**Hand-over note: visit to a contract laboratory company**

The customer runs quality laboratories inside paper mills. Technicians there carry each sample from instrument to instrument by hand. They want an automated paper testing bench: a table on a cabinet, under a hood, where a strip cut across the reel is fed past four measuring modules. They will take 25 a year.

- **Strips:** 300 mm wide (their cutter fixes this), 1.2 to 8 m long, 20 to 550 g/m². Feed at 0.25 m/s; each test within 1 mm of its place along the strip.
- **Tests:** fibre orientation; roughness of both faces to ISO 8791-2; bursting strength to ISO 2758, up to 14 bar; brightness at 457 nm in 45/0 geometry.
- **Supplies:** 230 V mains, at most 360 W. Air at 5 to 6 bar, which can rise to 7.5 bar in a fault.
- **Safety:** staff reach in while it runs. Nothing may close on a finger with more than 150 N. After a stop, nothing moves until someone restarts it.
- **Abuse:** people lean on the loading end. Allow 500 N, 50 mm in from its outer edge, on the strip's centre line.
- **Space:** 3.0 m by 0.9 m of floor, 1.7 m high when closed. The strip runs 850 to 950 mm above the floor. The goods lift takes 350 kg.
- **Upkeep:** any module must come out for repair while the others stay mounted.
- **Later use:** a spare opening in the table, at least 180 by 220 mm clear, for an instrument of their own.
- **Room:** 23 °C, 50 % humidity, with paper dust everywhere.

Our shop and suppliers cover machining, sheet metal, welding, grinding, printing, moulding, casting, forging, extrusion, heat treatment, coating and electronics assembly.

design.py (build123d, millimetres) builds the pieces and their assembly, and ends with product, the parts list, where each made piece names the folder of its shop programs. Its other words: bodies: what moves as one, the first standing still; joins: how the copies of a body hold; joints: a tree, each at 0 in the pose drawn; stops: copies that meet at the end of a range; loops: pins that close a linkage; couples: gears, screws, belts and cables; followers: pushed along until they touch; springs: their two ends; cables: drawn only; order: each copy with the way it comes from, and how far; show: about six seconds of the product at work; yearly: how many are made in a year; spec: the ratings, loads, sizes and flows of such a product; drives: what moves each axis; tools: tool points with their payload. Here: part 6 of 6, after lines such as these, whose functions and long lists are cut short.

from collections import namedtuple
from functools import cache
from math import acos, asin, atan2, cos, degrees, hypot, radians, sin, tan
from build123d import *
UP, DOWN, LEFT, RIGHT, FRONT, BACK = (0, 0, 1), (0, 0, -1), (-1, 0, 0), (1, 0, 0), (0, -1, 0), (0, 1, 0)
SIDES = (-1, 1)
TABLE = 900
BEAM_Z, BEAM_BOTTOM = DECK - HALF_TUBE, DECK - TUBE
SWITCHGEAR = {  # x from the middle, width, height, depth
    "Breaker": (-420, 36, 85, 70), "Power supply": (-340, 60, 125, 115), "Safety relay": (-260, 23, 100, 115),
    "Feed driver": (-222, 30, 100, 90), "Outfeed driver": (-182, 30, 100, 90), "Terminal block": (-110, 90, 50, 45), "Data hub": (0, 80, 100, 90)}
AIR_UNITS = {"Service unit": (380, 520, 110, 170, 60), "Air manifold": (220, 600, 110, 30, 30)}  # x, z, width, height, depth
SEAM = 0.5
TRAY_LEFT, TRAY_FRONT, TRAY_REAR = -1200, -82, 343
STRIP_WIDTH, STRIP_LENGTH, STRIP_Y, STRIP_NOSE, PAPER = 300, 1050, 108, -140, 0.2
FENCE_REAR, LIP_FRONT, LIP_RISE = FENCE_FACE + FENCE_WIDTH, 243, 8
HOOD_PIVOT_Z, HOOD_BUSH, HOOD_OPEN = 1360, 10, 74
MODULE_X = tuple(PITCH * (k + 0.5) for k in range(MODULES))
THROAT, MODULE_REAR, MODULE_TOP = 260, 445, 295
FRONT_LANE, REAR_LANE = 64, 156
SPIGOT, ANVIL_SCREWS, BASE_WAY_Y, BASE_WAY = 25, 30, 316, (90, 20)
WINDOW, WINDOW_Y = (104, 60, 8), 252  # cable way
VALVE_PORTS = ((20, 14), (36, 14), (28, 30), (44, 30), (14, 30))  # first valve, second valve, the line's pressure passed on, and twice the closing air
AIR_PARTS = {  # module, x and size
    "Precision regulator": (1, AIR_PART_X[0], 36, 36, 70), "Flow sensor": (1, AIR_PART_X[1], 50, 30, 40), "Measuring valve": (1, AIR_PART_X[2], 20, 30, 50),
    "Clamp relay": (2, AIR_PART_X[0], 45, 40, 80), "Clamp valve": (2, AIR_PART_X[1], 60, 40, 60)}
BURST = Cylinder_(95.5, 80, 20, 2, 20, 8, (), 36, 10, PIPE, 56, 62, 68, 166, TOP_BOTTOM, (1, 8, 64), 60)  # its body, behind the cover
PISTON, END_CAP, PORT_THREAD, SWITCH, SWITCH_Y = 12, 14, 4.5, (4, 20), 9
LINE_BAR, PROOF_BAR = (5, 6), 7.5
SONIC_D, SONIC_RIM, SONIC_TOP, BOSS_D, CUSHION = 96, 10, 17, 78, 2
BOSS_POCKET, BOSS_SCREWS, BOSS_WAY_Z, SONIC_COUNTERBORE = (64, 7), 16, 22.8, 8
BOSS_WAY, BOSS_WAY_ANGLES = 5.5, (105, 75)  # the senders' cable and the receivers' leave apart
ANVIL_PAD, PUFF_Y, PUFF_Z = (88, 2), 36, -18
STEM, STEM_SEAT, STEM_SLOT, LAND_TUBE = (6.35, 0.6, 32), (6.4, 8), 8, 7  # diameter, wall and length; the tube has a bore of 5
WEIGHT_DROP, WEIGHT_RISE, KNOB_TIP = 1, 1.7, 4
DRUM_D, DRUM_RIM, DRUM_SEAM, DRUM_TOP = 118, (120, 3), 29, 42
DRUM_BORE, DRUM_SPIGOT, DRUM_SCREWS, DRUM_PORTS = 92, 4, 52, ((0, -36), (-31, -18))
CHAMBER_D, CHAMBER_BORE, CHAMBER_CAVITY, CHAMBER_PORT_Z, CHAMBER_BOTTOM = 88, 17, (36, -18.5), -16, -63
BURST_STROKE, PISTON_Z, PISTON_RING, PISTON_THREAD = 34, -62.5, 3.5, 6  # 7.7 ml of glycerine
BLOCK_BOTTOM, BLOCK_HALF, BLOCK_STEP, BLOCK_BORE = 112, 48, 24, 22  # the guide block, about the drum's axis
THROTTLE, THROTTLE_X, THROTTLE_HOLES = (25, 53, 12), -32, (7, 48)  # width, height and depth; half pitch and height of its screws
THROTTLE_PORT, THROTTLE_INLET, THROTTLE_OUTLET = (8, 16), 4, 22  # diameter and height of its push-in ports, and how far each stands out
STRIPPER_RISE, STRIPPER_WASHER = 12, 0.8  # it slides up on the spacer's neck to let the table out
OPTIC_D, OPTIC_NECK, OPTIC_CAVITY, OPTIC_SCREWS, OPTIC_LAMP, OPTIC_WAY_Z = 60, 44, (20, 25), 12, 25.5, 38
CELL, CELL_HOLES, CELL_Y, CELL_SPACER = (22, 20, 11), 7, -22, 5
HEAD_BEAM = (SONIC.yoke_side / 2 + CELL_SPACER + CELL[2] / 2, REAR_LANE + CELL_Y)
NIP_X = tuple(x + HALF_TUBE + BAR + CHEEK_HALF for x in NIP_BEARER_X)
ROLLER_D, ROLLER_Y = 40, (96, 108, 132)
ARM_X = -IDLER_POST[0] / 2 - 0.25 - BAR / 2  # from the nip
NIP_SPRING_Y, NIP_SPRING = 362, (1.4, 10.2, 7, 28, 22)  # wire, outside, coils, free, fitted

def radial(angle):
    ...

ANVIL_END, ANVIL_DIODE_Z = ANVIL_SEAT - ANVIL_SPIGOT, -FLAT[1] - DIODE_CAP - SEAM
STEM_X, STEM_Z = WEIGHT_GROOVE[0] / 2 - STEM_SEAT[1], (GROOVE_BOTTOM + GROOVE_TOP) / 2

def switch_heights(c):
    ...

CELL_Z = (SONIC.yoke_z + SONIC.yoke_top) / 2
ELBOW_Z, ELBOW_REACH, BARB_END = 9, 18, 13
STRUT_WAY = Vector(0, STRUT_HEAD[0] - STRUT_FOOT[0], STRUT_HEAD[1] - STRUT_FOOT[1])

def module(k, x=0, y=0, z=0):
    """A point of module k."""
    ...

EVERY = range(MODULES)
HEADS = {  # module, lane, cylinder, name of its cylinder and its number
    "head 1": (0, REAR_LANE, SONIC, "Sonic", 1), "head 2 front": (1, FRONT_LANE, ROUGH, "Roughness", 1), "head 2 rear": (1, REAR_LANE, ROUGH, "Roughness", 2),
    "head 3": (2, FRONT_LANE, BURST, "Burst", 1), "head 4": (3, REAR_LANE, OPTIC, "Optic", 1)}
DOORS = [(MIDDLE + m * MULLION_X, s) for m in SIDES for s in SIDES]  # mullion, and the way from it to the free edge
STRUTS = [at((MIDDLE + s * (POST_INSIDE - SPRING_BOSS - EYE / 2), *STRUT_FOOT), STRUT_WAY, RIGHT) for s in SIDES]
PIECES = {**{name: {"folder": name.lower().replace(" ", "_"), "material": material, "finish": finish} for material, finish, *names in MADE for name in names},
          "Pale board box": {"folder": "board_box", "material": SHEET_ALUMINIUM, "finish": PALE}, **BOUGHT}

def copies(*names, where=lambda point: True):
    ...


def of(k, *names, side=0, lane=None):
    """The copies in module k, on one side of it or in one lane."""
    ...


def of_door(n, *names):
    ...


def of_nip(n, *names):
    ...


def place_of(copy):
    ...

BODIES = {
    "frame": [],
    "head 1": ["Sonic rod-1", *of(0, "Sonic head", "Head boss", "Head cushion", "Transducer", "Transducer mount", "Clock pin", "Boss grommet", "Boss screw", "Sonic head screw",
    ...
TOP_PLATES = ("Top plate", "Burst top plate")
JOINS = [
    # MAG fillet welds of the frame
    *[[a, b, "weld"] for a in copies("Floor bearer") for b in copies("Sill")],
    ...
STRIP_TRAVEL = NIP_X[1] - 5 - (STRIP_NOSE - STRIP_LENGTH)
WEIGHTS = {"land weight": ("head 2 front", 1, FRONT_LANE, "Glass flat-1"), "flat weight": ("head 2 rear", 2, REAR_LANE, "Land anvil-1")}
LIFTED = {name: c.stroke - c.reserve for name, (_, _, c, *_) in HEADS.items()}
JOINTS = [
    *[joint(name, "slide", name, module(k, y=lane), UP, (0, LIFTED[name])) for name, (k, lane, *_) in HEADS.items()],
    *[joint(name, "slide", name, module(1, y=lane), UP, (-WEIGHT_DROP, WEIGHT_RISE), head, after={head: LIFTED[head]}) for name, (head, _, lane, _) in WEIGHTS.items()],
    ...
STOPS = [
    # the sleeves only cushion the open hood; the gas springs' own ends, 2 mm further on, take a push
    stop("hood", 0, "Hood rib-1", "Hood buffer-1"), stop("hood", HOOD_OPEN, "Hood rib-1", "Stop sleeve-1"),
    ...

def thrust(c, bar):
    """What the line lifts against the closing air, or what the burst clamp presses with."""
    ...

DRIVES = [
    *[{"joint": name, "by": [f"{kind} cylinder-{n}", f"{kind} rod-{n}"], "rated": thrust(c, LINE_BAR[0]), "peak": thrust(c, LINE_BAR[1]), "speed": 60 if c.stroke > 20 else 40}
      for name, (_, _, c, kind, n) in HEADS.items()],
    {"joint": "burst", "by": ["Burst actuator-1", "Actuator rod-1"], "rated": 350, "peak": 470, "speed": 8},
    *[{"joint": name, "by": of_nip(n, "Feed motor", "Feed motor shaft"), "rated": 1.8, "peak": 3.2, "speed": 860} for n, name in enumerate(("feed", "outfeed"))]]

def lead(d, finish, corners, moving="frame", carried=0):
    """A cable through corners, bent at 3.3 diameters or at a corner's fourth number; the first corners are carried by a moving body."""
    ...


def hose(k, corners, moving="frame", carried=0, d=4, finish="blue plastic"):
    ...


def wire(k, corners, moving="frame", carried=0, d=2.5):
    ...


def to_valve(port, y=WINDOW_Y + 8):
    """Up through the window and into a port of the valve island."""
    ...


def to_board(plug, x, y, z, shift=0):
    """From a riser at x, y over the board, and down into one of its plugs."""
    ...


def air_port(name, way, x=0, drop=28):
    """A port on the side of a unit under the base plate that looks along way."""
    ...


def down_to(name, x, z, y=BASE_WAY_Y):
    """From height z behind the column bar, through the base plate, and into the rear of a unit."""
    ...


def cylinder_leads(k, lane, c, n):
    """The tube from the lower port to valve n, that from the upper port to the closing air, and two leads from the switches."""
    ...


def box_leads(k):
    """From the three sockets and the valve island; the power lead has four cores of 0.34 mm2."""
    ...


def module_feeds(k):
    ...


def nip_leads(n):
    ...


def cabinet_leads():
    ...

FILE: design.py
def head_leads():
    puff, tip, stem = VALVE_PORTS[1][0], REAR_LANE + SONIC_D / 2 + BARB_END, ANVIL_END + STEM_SEAT[1] - STEM[2]
    line, clamp, way = [*to_valve(2, 272)[::-1], (VALVE_PORTS[2][0], 272, 160)], switch_heights(BURST)[0], BASE_WAY_Y
    ex, ey, cell = *DRUM_PORTS[0], (HEAD_BEAM[0], HEAD_BEAM[1] + CELL[0] / 2, CELL_Z + 8)
    puff_y, puff_z, elbow_z = FRONT_LANE - (BURST.yoke_side + THROTTLE[2]) / 2, BLOCK_BOTTOM + THROTTLE_PORT[1], DRUM_TOP + ELBOW_Z
    burst_y, burst_z, meter, lamp = FRONT_LANE + BURST.side / 2 + ELBOW_Z, BURST.bottom + BURST.ports[2], air_port("Flow sensor", DOWN), OPTIC_LAMP + 3.5
    return [
        hose(0, [(0, tip, PUFF_Z), (0, tip + 18, PUFF_Z), (-66, 277, PUFF_Z), (-66, 277, 30), (-52, 275, 120), (puff, 273, 130), *to_valve(1, 273)]),
        # the screened leads of the four senders and of the four receivers run on in these two cables, and are not drawn inside the boss
        *[wire(0, [*[radial(angle) * r + (0, REAR_LANE, BOSS_WAY_Z) for r in (BOSS_POCKET[0] / 2 - 1, 60)], (x, 268, 14), (x, 268, 150), *to_board(plug, x, 268, z)], "head 1", 2, 3.5)
          for angle, (plug, x, z) in zip(BOSS_WAY_ANGLES, (("send", -42, 314), ("listen", -37, 308)))],
        wire(0, [cell, (cell[0], 205, cell[2]), (cell[0], 250, 100), (-20, 252, 130), *to_board("switches", -20, 252, 305, 6)], "head 1", 2),
        hose(1, [*line, (-62, 290, 145), (-58, 302, 96), (-18, 310, 78, 60), (12, way, 44), (12, way, 14), *down_to("Precision regulator", 12, -12)]),
        # the measuring air runs in a bore of 5 all the way, and loses about 15 of its 1470 Pa at 1000 ml/min
        hose(1, [air_port("Precision regulator", RIGHT), air_port("Measuring valve", LEFT)], d=LAND_TUBE),
        hose(1, [air_port("Measuring valve", RIGHT), air_port("Flow sensor", LEFT)], d=LAND_TUBE),
        wire(1, [*down_to("Measuring valve", 0, 130, way + 6)[::-1], (-28, 268, 130), *to_board("valves", -28, 268, 322, -3)]),
        # limp silicone of 40 Shore A, bent level at the stem and slack for 300: it tips the weight with 4 N mm, where 42 would lift the land's edge
        lead(LAND_TUBE, "clear", [module(1, *c) for c in [(STEM_X + STEM[2], FRONT_LANE, STEM_Z), (71, FRONT_LANE, STEM_Z), (71, 150, STEM_Z), (66, 262, 120),
                                                           *down_to("Flow sensor", -4, 120)]], "land weight", 2),
        hose(1, [(0, REAR_LANE, stem), (0, REAR_LANE, meter[2] - 28), (*meter[:2], meter[2] - 28), meter], d=LAND_TUBE),
        wire(1, [*down_to("Flow sensor", -18, 112)[::-1], (-20, 268, 112), *to_board("sensor", -20, 268, 308)]),
        hose(2, [(THROTTLE_X - THROTTLE[0] / 2 - THROTTLE_INLET, puff_y, puff_z), (-64, puff_y, puff_z), (-64, 100, 160), (-64, 170, 160), (puff, 273, puff_z),
                 *to_valve(1, 273)]),
        hose(2, [(ex + ELBOW_REACH, FRONT_LANE + ey, elbow_z), (36, FRONT_LANE + ey, elbow_z), (36, 170, elbow_z, 22), (58, 170, puff_z, 22), (58, 80, puff_z), (34, puff_y, puff_z),
                 (THROTTLE_X + THROTTLE[0] / 2 + THROTTLE_OUTLET, puff_y, puff_z)], "head 3", 3, finish="black plastic"),
        hose(2, [(ELBOW_REACH, burst_y, burst_z), (52, burst_y, burst_z), (52, 275, burst_z), *down_to("Clamp valve", -4, 150)]),
        hose(2, [*to_valve(3)[::-1], (VALVE_PORTS[3][0], WINDOW_Y + 8, 110), *down_to("Clamp valve", -11, 85)]),
        hose(2, [*line, *down_to("Clamp valve", -18, 125)]),
        *[wire(2, [(-BURST.side / 2, FRONT_LANE + s * SWITCH_Y, clamp), (3 * s - 61, FRONT_LANE + s * SWITCH_Y, clamp), (3 * s - 61, 270, clamp - 10),
                   *down_to("Clamp relay", 3 * s + 7, clamp - 10)]) for s in SIDES],
        wire(2, [air_port("Clamp relay", RIGHT), air_port("Clamp valve", LEFT)], d=4),
        wire(2, [*down_to("Clamp relay", 17, 150)[::-1], (-40, 268, 150), *to_board("valves", -40, 268, 322, -3)], d=4),
        wire(2, [(0, FRONT_LANE + CHAMBER_D / 2 + 42, CHAMBER_PORT_Z), (0, 200, CHAMBER_PORT_Z), (-20, 274, CHAMBER_PORT_Z), *to_board("sensor", -20, 274, 308)]),
        wire(2, [(0, FRONT_LANE + 21, -100), (0, way, -100), (0, way, 115), (0, 264, 115), *to_board("drive", 0, 264, 316)], d=4),
        wire(2, [(-5, FRONT_LANE + 21, -110), (-5, way, -110), (-5, way, 110), (-10, 264, 110), *to_board("switches", -10, 264, 305, 6)]),
        wire(3, [(0, REAR_LANE + 4, OPTIC_WAY_Z), (0, REAR_LANE + 50, OPTIC_WAY_Z), (-20, 268, 60), *to_board("optic", -20, 268, 308, -1.3)], "head 4", 2),
        wire(3, [(0, REAR_LANE, ANVIL_DIODE_Z - SEAM), (0, REAR_LANE, -70), (0, way, -70), (0, way, 115), (14, 272, 115), *to_board("optic", 14, 272, 322, 1.3)]),
        *[wire(3, [(s * lamp, REAR_LANE + leg, lamp), (s * (lamp + 10 - leg), REAR_LANE + leg, lamp + 10 - leg), (s * (lamp + 10 - leg), REAR_LANE + 40, lamp + 10 - leg),
                   (s * (6 - leg), 264, 70), *to_board("drive", s * (6 - leg), 264, 316, s * (2 - leg))], "head 4", 3, 1.2) for s in SIDES for leg in (-1, 1)]]


# Rails and what they feed:
#   Mains 110-230 V, 4 A: gland, isolator on the fascia, and under the screwed mains cover the 6 A breaker and the power supply; earth from
#     the cord to the terminals, and on to the power supply's earth terminal and to lugs on the frame, the mounting plate, the rear panel and the fascia.
#   24 V 15 A from the power supply, all through the terminals, with a fuse in each branch: computer 1.3 A, lamp 0.5 A, hub and relay, each behind 2 A;
#     pin 1 of each module's power plug behind 1 A. Pins 2 and 3 are the return.
#   Switched 24 V through the safety relay; each of its three 6 A paths lies behind its own 4 A fuse: feed driver (motor 2.8 A); outfeed driver
#     (motor 2.8 A); dump valve and a lead back to the terminals, where pin 4 of each power plug has its own 2.5 A fuse, for the valves, the clamp
#     relay and the burst actuator (2.3 A in all). No two fuses share a load.
#   The stop button opens the relay on two channels. It closes again only when the reset button is pressed and let go; the air then rises slowly.
#     Each board senses pin 4 and drops all its outputs when that is dead, and the relay's signal contact tells the computer through the hub, so
#     that nothing moves until a new start is given.
#   5 V 0.3 A from each board's regulator: microcontroller, RS-485 port, amplifiers, converter, flow and pressure sensors. Pulser and lamps run on 24 V.
#   Air 5-6 bar: inlet, filter regulator and dump valve, manifold, each module's coupling and valve island, the cylinders' lower ports, the clamp valve.
#   Closing air 0.12-0.4 bar: from each valve island to the upper ports, in module 3 through the clamp valve.
#   Measuring air 1.47 kPa: precision regulator, measuring valve, flow sensor, both lands. The valve is open only while both weights are down.
CABLES = [*[c for k, lane, cylinder, _, n in HEADS.values() for c in cylinder_leads(k, lane, cylinder, n - 1)],
          *[c for k in EVERY for c in box_leads(k) + module_feeds(k)], *head_leads(), *nip_leads(0), *nip_leads(1), *cabinet_leads()]


# ---- Order of assembly

def put(names, way=None, travel=60, **more):
    return [{"put": list(names), **({"from": list(way), "travel": travel} if way else {}), **more}] if names else []


def singly(names, way, travel=60):
    return [step for name in names for step in put([name], way, travel)]


def fit(names, travel=30, sign=1, then=()):
    """Screws, nuts and fittings come along their own axes, after the moves that bring them there."""
    ways = {}
    for name in names:
        ways.setdefault(tuple(round(sign * v, 3) + 0 for v in place_of(name).z_axis.direction), []).append(name)
    return [step for way, some in ways.items() for step in (put(some, path=[[travel * v for v in way], *then]) if then else put(some, way, travel))]


def earth_steps(n):
    return [step for name in ("Earth stud", "Earth lock washer", "Earth lug", "Earth nut") for step in fit([f"{name}-{n}"])]


def group(name, *steps):
    return [{"group": name, "steps": [step for some in steps for step in some]}]


def head_steps(name):
    """A cylinder with all that it carries, built aside."""
    k, lane, _, kind, n = HEADS[name]
    here = lambda *names: of(k, *names, lane=lane if kind == "Roughness" else None)
    steps = put([f"{kind} cylinder-{n}", f"{kind} rod-{n}"])
    if kind == "Sonic":
        steps += put(["Head boss-1"], DOWN) + fit(copies("Boss screw")) + fit(copies("Boss grommet")) + put(["Head cushion-1"], DOWN)
        steps += group("sonic", put(["Sonic head-1"]), put(["Clock pin-1"], UP), put(copies("Transducer mount"), DOWN), put(copies("Transducer"), DOWN)) + put(["@sonic"], DOWN)
        steps += fit(copies("Sonic head screw"), 45) + fit(copies("Cell spacer")) + fit(["Photocell-1"]) + fit(copies("Head cell screw"))
    elif kind == "Roughness":
        steps += put(here("Foot"), DOWN) + fit(here("Foot screw"), 40)
        steps += group("land weight", put(["Land weight-1"]), fit(["Air stem-1"])) + put(["@land weight"], DOWN) if n == 1 else put(["Flat weight-1"], DOWN)
        steps += fit(here("Foot knob"))
    elif kind == "Burst":
        steps += group("drum", put(["Drum-1"]), put(["Drum lid-1"], UP), fit(copies("Lid screw")), fit(copies("Puff elbow", "Silencer")), put(["Seat washer-1"], UP))
        steps += group("guide", put(["Guide block-1"]), fit(copies("Guide bush")), fit(copies("Puff throttle")), fit(copies("Throttle screw")))
        steps += group("yoke", put(["Yoke-1"]), fit(copies("Guide rod"), 40)) + put(["@guide"], DOWN, 110) + put(["@yoke"], DOWN, 80)
        steps += put(["Drum stud-1"], DOWN) + fit(copies("Stud screw", "Guide block screw"), 70) + put(["@drum"], DOWN) + fit(copies("Keeper screw")) + fit(copies("Clamp switch"))
    else:
        steps += group("optic", put(["Optic head-1"]), put(["Photodiode-1"], UP), fit(copies("Optic lamp"), 20, -1)) + put(["@optic"], DOWN) + fit(copies("Optic screw"), 60)
    first = 2 * list(HEADS).index(name)
    return group(name, steps, fit(here("Port elbow", "Optic elbow")), fit(copies("Head switch")[first:first + 2]))


def module_steps(k):
    here, n = lambda *names, **more: of(k, *names, **more), k + 1
    heads = [name for name, head in HEADS.items() if head[0] == k]
    box = here("Pale board box", "Board box")
    before = [step for name in heads for step in head_steps(name)]
    before += group(f"box {n}", put(box), put(here("Stop pad"), FRONT))
    before += group(f"left side {n}", put(here("Side plate")), fit(here("Side stud", "Nose screw")), fit(here("Stud nut", "Nose nut", side=-1)))
    before += group(f"right side {n}", put(here("Right side plate")), fit(here("Right side stud", "Right nose screw")), fit(here("Stud nut", "Nose nut", side=1)))
    before += group(f"cover {n}", put(here("Cover skin")), put(here("Cover arm"), (0, 0.6, -0.8)), fit(here("Cover screw")), fit(here("Cover nut")))
    low, high = ([name for name in here("Side dowel") if (place_of(name).position.Z > TABLE) == above] for above in (False, True))
    top = put(here(*TOP_PLATES)) + fit(high, 20, -1) + put(here("Centring pin"), UP) + fit(here("Board spacer")) + put(here("Controller board"), UP) + fit(here("Board screw"))
    top += put(here("Valve island"), UP) + fit(here("Valve screw")) + put(here("Rest pad"), UP) + fit(here("Box pillar"))
    base = put(here("Base plate")) + fit(low, 20, -1) + fit(here("Power socket", "Data socket", "Air socket", "Table post")) + put(here("Anvil shim"), UP)
    base += put(here(*AIR_PARTS), DOWN) + fit(here("Air part screw"))
    if k == 0:
        before += group("bridge", put(["Bridge-1"]), put(["@head 1"], DOWN), fit(here("Cylinder screw"), 40))
        base += put(["Sonic anvil-1"], UP) + fit(here("Anvil screw")) + put(["Anvil pad-1"], UP) + fit(["Barb-1"])
    else:
        top += put(here("Hanger post", "Optic post"), DOWN) + singly([f"@{name}" for name in heads], DOWN) + fit(here("Hanger screw", "Optic post screw", "Burst cylinder screw"), 90)
    if k == 1:
        base += put(["Flat anvil-1", "Land anvil-1"], UP) + fit(here("Anvil screw")) + put(["Glass flat-1"], UP) + fit(["Air stem-2"])
    if k == 2:
        before += group("pump", put(["Burst actuator-1", "Actuator rod-1"]), put(["Burst piston-1"], UP), put(["Piston seal-1"], UP, 20), put(["Pump spacer-1"], UP), fit(copies("Actuator screw"), 40))
        before += group("chamber", put(["Burst chamber-1"]), fit(copies("Pressure sensor")))
        # the chamber is filled to its brim from above before the diaphragm is laid on; the glycerine is no piece
        base += put(["@chamber"], UP) + put(["@pump"], DOWN) + fit(copies("Pump screw"), 60) + fit(copies("Fill plug")) + put(["Diaphragm-1"], UP)
        base += put(["Clamp plate-1"], UP) + fit(copies("Clamp screw"))
    if k == 3:
        before += group("white anvil", put(["Flat anvil-2"]), fit(["Photodiode-2"], 40), put(["White tile-1"], UP))
        base += put(["@white anvil"], UP) + fit(here("Anvil screw"))
    before += group(f"top {n}", top)
    steps = base + put([f"@left side {n}"], LEFT)
    if k == 2:
        steps += put(["Stripper-1"], FRONT, 150) + fit(copies("Stripper washer")) + fit(copies("Stripper screw"))
    steps += put(here("Column plate", "Column bar"), RIGHT, 170) + put([f"@top {n}"], RIGHT, 170) + (put(["@bridge"], RIGHT, 170) if k == 0 else [])
    steps += fit(here("Side screw")) + put([f"@right side {n}"], RIGHT) + fit(here("Right side screw"))
    if k == 2:
        steps += fit(copies("Loop spacer"), 15, then=[[0, -60, 0]]) + put(["Loop frame-1"], FRONT) + fit(copies("Loop screw", "Right loop screw"), 40)
    behind = [[0, 40, 0], [0, 0, 80]]
    steps += put([f"@cover {n}"], (0, -0.6, 0.8), 160) + put(here("Pivot washer"), path=behind) + fit(here("Friction washer")[:2], 10, then=behind)
    steps += fit(here("Friction washer")[2:], 10, -1, behind) + fit(here("Pivot nut"), 15, then=behind)
    steps += fit(here("Pivot screw", "Right pivot screw")) + put([f"@box {n}"], UP, 100) + fit(here("Box screw"))
    return before + group(f"module {n}", steps)


def feed_steps(n):
    here = lambda *names: of_nip(n, *names)
    front, rear = zip(here("Bearing outer ring"), here("Bearing inner ring"))
    steps = group(f"front bearing {n + 1}", put(here("Front cheek")), put(front, BACK))
    steps += group(f"motor {n + 1}", put(here("Feed motor", "Feed motor shaft")), put(here("Motor pulley"), BACK), fit(here("Motor set screw"), 15))
    steps += group(f"feed {n + 1}", put(here("Rear cheek")), put(rear, FRONT), put(here("Feed shaft"), FRONT), put(here("Feed roller"), FRONT, 80), put([f"@front bearing {n + 1}"], FRONT),
                   put([f"@motor {n + 1}"], FRONT), fit(here("Motor screw")), put(here("Roller pulley"), BACK), fit(here("Shaft set screw"), 15),
                   put(here("Belt"), in_place="wound"),  # slipped over the flanges with the motor slid up in its slots
                   fit(here("Guard pillar")), put(here("Belt guard"), BACK), fit(here("Belt guard screw")), put(here("Nip bracket"), LEFT), fit(here("Cheek screw")))
    return steps + put([f"@feed {n + 1}"], DOWN, 100) + fit(here("Bracket screw"), 100, then=[[0, 0, -150], [0, -450, 0]])


def idler_steps(n):
    here = lambda *names: of_nip(n, *names)
    seat_below, seat_above = here("Spring seat")
    steps = put(here("Idler post"), UP) + fit(here("Post screw")) + fit([seat_below]) + put(here("Nip spring"), UP)
    steps += group(f"idler {n + 1}", put(here("Idler arm")), fit([seat_above]), put(here("Encoder plate"), FRONT), fit(here("Encoder plate screw")),
                   put(here("Encoder", "Encoder shaft"), BACK), fit(here("Encoder screw")), fit(here("Idler wheel"), 60), fit(here("Idler set screw")), fit(here("Photocell")), fit(here("Photocell screw")))
    return steps + put([f"@idler {n + 1}"], UP) + fit(here("Arm pivot")) + fit(here("Nip pillar")) + put(here("Nip guard"), UP) + fit(here("Nip guard screw"))


def door_steps(n):
    here = lambda *names: of_door(n, *names)
    hinges = [step for leaf, wing in zip(here("Hinge leaf"), here("Hinge wing")) for step in put([leaf, wing], BACK)]
    return group(f"door {n + 1}", put(here("Door")), hinges, put(here("Door handle"), UP), fit(here("Handle screw")), fit(here("Handle nut"), 10))


# The table goes in and out with the heads up on their check valves, the stripper slid up and the guard off. It clears anvils and heads by 6,
# and the back strip, which its fence stiffens, by 3. The covers are swung open for this; here they are lifted
COVERS_OPEN = {copy: [0, 0, 100] for n in (3, 4) for copy in BODIES[f"cover {n}"]}
RIDERS = {**{name: (name, 0) for name in HEADS}, **{name: (head, WEIGHT_DROP) for name, (head, *_) in WEIGHTS.items()}, "drum": ("head 3", 0)}
RAISED = {**{copy: [0, 0, LIFTED[head] - drop] for name, (head, drop) in RIDERS.items() for copy in BODIES[name]}, "Stripper-1": [0, 0, STRIPPER_RISE], **COVERS_OPEN}
TABLE_LIFT, BACK_STRIP_LIFT = 11, 8.5
ORDER = [
    *put(["Sill-1"]), *put(copies("Floor bearer"), UP), *put(["Sill-2"], BACK), *put(copies("Foot block"), DOWN), *put(copies("Leg", "Rear post"), UP), *put(copies("Beam"), UP),
    *put(copies("Table bearer", "Rear link"), UP), *put(copies("Wall post"), UP), *put(["Wall bar-1"], UP), *put(["Rear bar-1"], BACK), *fit(copies("Spring boss", "Hinge boss", "Stop pin"), 60),
    *put(copies("Tray arm"), LEFT), *put(["Screen post-1"], BACK), *put(["Screen plate-1"], FRONT),
    *fit(copies("Rivet nut", where=lambda p: abs(p.Z - BEAM_Z) > 1), 15), *fit(copies("Rivet nut", where=lambda p: abs(p.Z - BEAM_Z) < 1), 15),
    *fit(copies("Table rivet nut"), 15), *fit(copies("Stop sleeve", "Tube cap")),
    *put(copies("Foot nut"), DOWN), *put(copies("Levelling foot"), DOWN, 80),
    *put(["Cabinet floor-1"], LEFT, 1100), *put(["Cabinet floor-2"], RIGHT, 1100), *put(["Duct floor-1"], BACK, 300), *fit(copies("Floor screw", "Duct screw")),
    *group("rail", put(["Module rail-1"]), put(copies("Dowel"), UP)), *put(["@rail"], DOWN), *put(["Module rail-2"], DOWN), *fit(copies("Module rail screw")),
    *put(copies("Module shim"), UP), *fit(["Earth lock washer-4"]), *fit(["Earth lug-4"]), *fit(["Frame earth screw-1"]),
    *group("electrics", put(["Mounting plate-1"]), put(["Top-hat rail-1"], FRONT), fit(copies("Panel bolt")), fit(copies("Panel nut")), earth_steps(1),
           singly(copies(*SWITCHGEAR)[::-1], LEFT, 620), put(copies(*AIR_UNITS), FRONT), fit(copies("Air unit screw")), fit(copies("Mains grommet", "Mains pillar")),
           fit(copies("Pillar nut")), put(["Mains cover-1"], FRONT, 130), fit(copies("Mains cover screw"))),
    *put(["@electrics"], path=[[0, -40, 0], [-1700, 0, 0]]), *fit(copies("Mounting screw"), 150, then=[[60, 0, 0], [0, -400, 0]]),
    *put(["Rear wall-1"], UP, 400), *fit(copies("Wall screw")),
    *[step for k in EVERY for step in module_steps(k) + put([f"@module {k + 1}"], UP, 650)], *fit(copies("Module washer")), *fit(copies("Module screw"), 40),
    *put(copies("Power plug", "Data plug", "Air plug"), DOWN, 30), *feed_steps(0), *feed_steps(1),
    *put(["Infeed plate-1"], path=[[0, 0, 60], [0, -600, 0]]), *put(["Outfeed plate-1"], path=[[0, 0, 10], [820, 0, 0]]), *put(["Bay lid-1"], UP),
    *group("fence", put(["Back strip-1"]), singly(copies("Strip fence", "Fence lip"), UP), fit(copies("Fence screw"))),
    *put(["@fence"], path=[[0, THROAT - FENCE_REAR - 1, 0], [0, 0, BACK_STRIP_LIFT], [0, -300, 0]], aside=RAISED),
    *put(["Measuring table-1"], path=[[0, 0, TABLE_LIFT], [0, -300, 0]], aside=RAISED),
    *fit(copies("Table screw"), 20), *fit(copies("Table post screw"), 150, then=[[0, -450, 0]]), *put(["Table grommet-1"], UP, 20),
    *group("guard", put(["Guard-1"]), put(["Guard panel-1"], FRONT), fit(copies("Guard nut"))), *put(["@guard"], FRONT, 170, aside=COVERS_OPEN), *fit(copies("Guard screw")),
    *idler_steps(0), *idler_steps(1), *put(copies("Strip guide"), UP), *fit(copies("Thumb screw")),
    *group("fascia", put(["Fascia-1"]), fit(copies("Stop button", "Reset button"), 60), fit(copies("Stop button nut", "Reset button nut"), 60),
           fit(["Isolator-1"], 30, -1), fit(["Isolator handle-1"]), fit(copies("Door catch")), fit(copies("Catch nut")), earth_steps(3)),
    *put(["@fascia"], FRONT, 80), *fit(copies("Fascia screw")),
    *put(["Front rail-1"], path=[[0, 0, 10], [0, -80, 0]]), *fit(copies("Front rail screw")),
    *put(["Skirting-1"], RIGHT, 2100), *fit(copies("Skirting screw"), 18),
    *put(["Wall grommet-1"], FRONT, 20), *fit(copies("Hood buffer")), *fit(copies("Cable clip")[-1:]),
    *group("hood", put(["Hood skin-1"]), put(copies("Hood rib", "Hood end"), (0, 0.6, -0.8), 100), put(["Hood rail-1"], FRONT), fit(copies("Hood rail screw")),
           put(["Lamp-1"], DOWN), fit(copies("Lamp screw")), fit(copies("Cable clip")[:-1]), fit(copies("Hood bush"), 12), fit(copies("Hood handle")), fit(copies("Hood handle screw"))),
    *put(["@hood"], UP, 200), *singly(copies("Hood washer"), BACK), *fit(copies("Hood pivot")),
    *[step for n in (1, 2) for step in put([f"Gas spring-{n}", f"Gas spring rod-{n}"], DOWN, 5)], *fit(copies("Spring foot pin"), 35, then=[[0, 100, 0]]),
    *fit(copies("Spring head pin"), 110), *fit(copies("Spring pin nut"), 20, then=[[0, 0, -100], [0, -500, 0]]),
    *[step for n in range(len(DOORS)) for step in door_steps(n) + put([f"@door {n + 1}"], FRONT, 80)], *fit(copies("Hinge screw"), 14, then=[[0, 100, 0], [2000, 0, 0]]),
    *group("tray end", put(["Tray end panel-1"]), fit(["Wall grommet-2"])), *put(["@tray end"], path=[[-10, 0, 0], [0, 0, -380], [-700, 0, 0]]), *put(["End panel-1"], RIGHT),
    *fit(copies("End panel screw")), *put(["Panel computer-1"], FRONT), *fit(copies("Computer screw")),
    *group("rear", put(["Rear panel-1"]), fit(copies("Mains gland", "Air inlet")), fit(copies("Gland nut", "Air inlet nut")), earth_steps(2)),
    *put(["@rear"], BACK, 100), *fit(copies("Rear panel screw")),
    *put(["Paper strip-1"], LEFT, 1100)]

ON_PAPER = {name: PAPER if c.reserve else 0 for name, (_, _, c, *_) in HEADS.items()}


def fed(travel, seconds):
    """Both rollers turn together."""
    return {"move": dict.fromkeys(("feed", "outfeed"), degrees(travel / (ROLLER_D / 2))), "seconds": seconds}


SHOW = [{"move": LIFTED, "seconds": 0.5}, fed(MODULE_X[-1] + 50 - STRIP_NOSE, 2.7), {"move": ON_PAPER, "seconds": 0.5},
        {"move": {"burst": BURST_STROKE}, "seconds": 0.6}, {"move": {"burst": 0, **LIFTED}, "seconds": 0.5}, fed(STRIP_TRAVEL - 5, 3.9),
        {"move": {"hood": HOOD_OPEN}, "seconds": 0.9}, {"move": {f"cover {k + 1}": 90 for k in EVERY}, "seconds": 0.7}]

product = {
    "name": "Automated paper testing bench",
    "yearly": 25,
    "pieces": PIECES,
    "bodies": BODIES,
    "joins": JOINS,
    "joints": JOINTS,
    "stops": STOPS,
    "loops": [{"between": [f"spring rod {n}", "hood"], "at": list(p.position + STRUT_WAY), "axis": list(RIGHT)} for n, p in enumerate(STRUTS, 1)],
    "couples": [{"follows": "feed rotor", "drive": "feed", "between": ["Motor pulley-1", "Roller pulley-1"], "belt": "Belt-1"},
                {"follows": "strip", "drive": "feed", "between": ["Paper strip-1", "Feed roller-1"], "friction": True},
                {"follows": "idler", "drive": "strip", "between": ["Idler wheel-1", "Paper strip-1"], "friction": True},
                {"follows": "outfeed rotor", "drive": "outfeed", "between": ["Motor pulley-2", "Roller pulley-2"], "belt": "Belt-2"},
                {"follows": "outfeed idler", "drive": "outfeed", "between": ["Idler wheel-2", "Feed roller-2"], "friction": True}],
    "followers": [*[{"joint": name, "between": [BODIES[name][0], anvil, "Paper strip-1", f"Foot knob-{n}"], "toward": -1} for name, (_, n, _, anvil) in WEIGHTS.items()],
                  {"joint": "outfeed nip", "between": ["Idler wheel-2", "Feed roller-2", "Paper strip-1"], "toward": -1}],
    "springs": [{"copy": f"Nip spring-{n}", "from": ["frame", [x + ARM_X, NIP_SPRING_Y, TABLE]], "to": [arm, [x + ARM_X, NIP_SPRING_Y, TABLE + NIP_SPRING[4]]]}
                for n, (x, arm) in enumerate(zip(NIP_X, ("idler arm", "outfeed arm")), 1)],
    "drives": DRIVES,
    "tools": [{"on": copy, "at": list(module(k, y=lane)), "payload_kg": 0}  # the heads press on the strip, and carry nothing
              for copy, (k, lane, *_) in zip(("Sonic head-1", "Foot-1", "Foot-2", "Drum-1", "Optic head-1"), HEADS.values())],
    "cables": CABLES,
    "order": ORDER,
    "show": SHOW,
    "spec": {"grams": 270000,
             "volts": 230, "watts": 360,
             "loads": [{"in": "Burst chamber-1", "bar": 14}, {"on": "Clamp plate-1", "newtons": thrust(BURST, PROOF_BAR), "way": list(DOWN), "at": list(module(2, 20, FRONT_LANE))},
                       {"on": "Infeed plate-1", "newtons": 500, "way": list(DOWN), "at": [TRAY_LEFT + 50, STRIP_Y, TABLE]}],
             "flows": [{"of": "air", "bar": 2, "in": list(module(0, 0, REAR_LANE + SONIC_D / 2 + 10, PUFF_Z)), "out": list(module(0, 0, REAR_LANE + PUFF_Y, -4)), "bore": 1.5},
                       {"of": "air", "bar": 0.015, "in": list(module(1, STEM_X + STEM[2] - 3, FRONT_LANE, STEM_Z)), "out": list(module(1, 0, FRONT_LANE, 1)), "bore": 4},
                       {"of": "air", "bar": 0.015, "in": list(module(1, 0, REAR_LANE, ANVIL_END - 20)), "out": list(module(1, 0, REAR_LANE, -1)), "bore": 4}]},
}
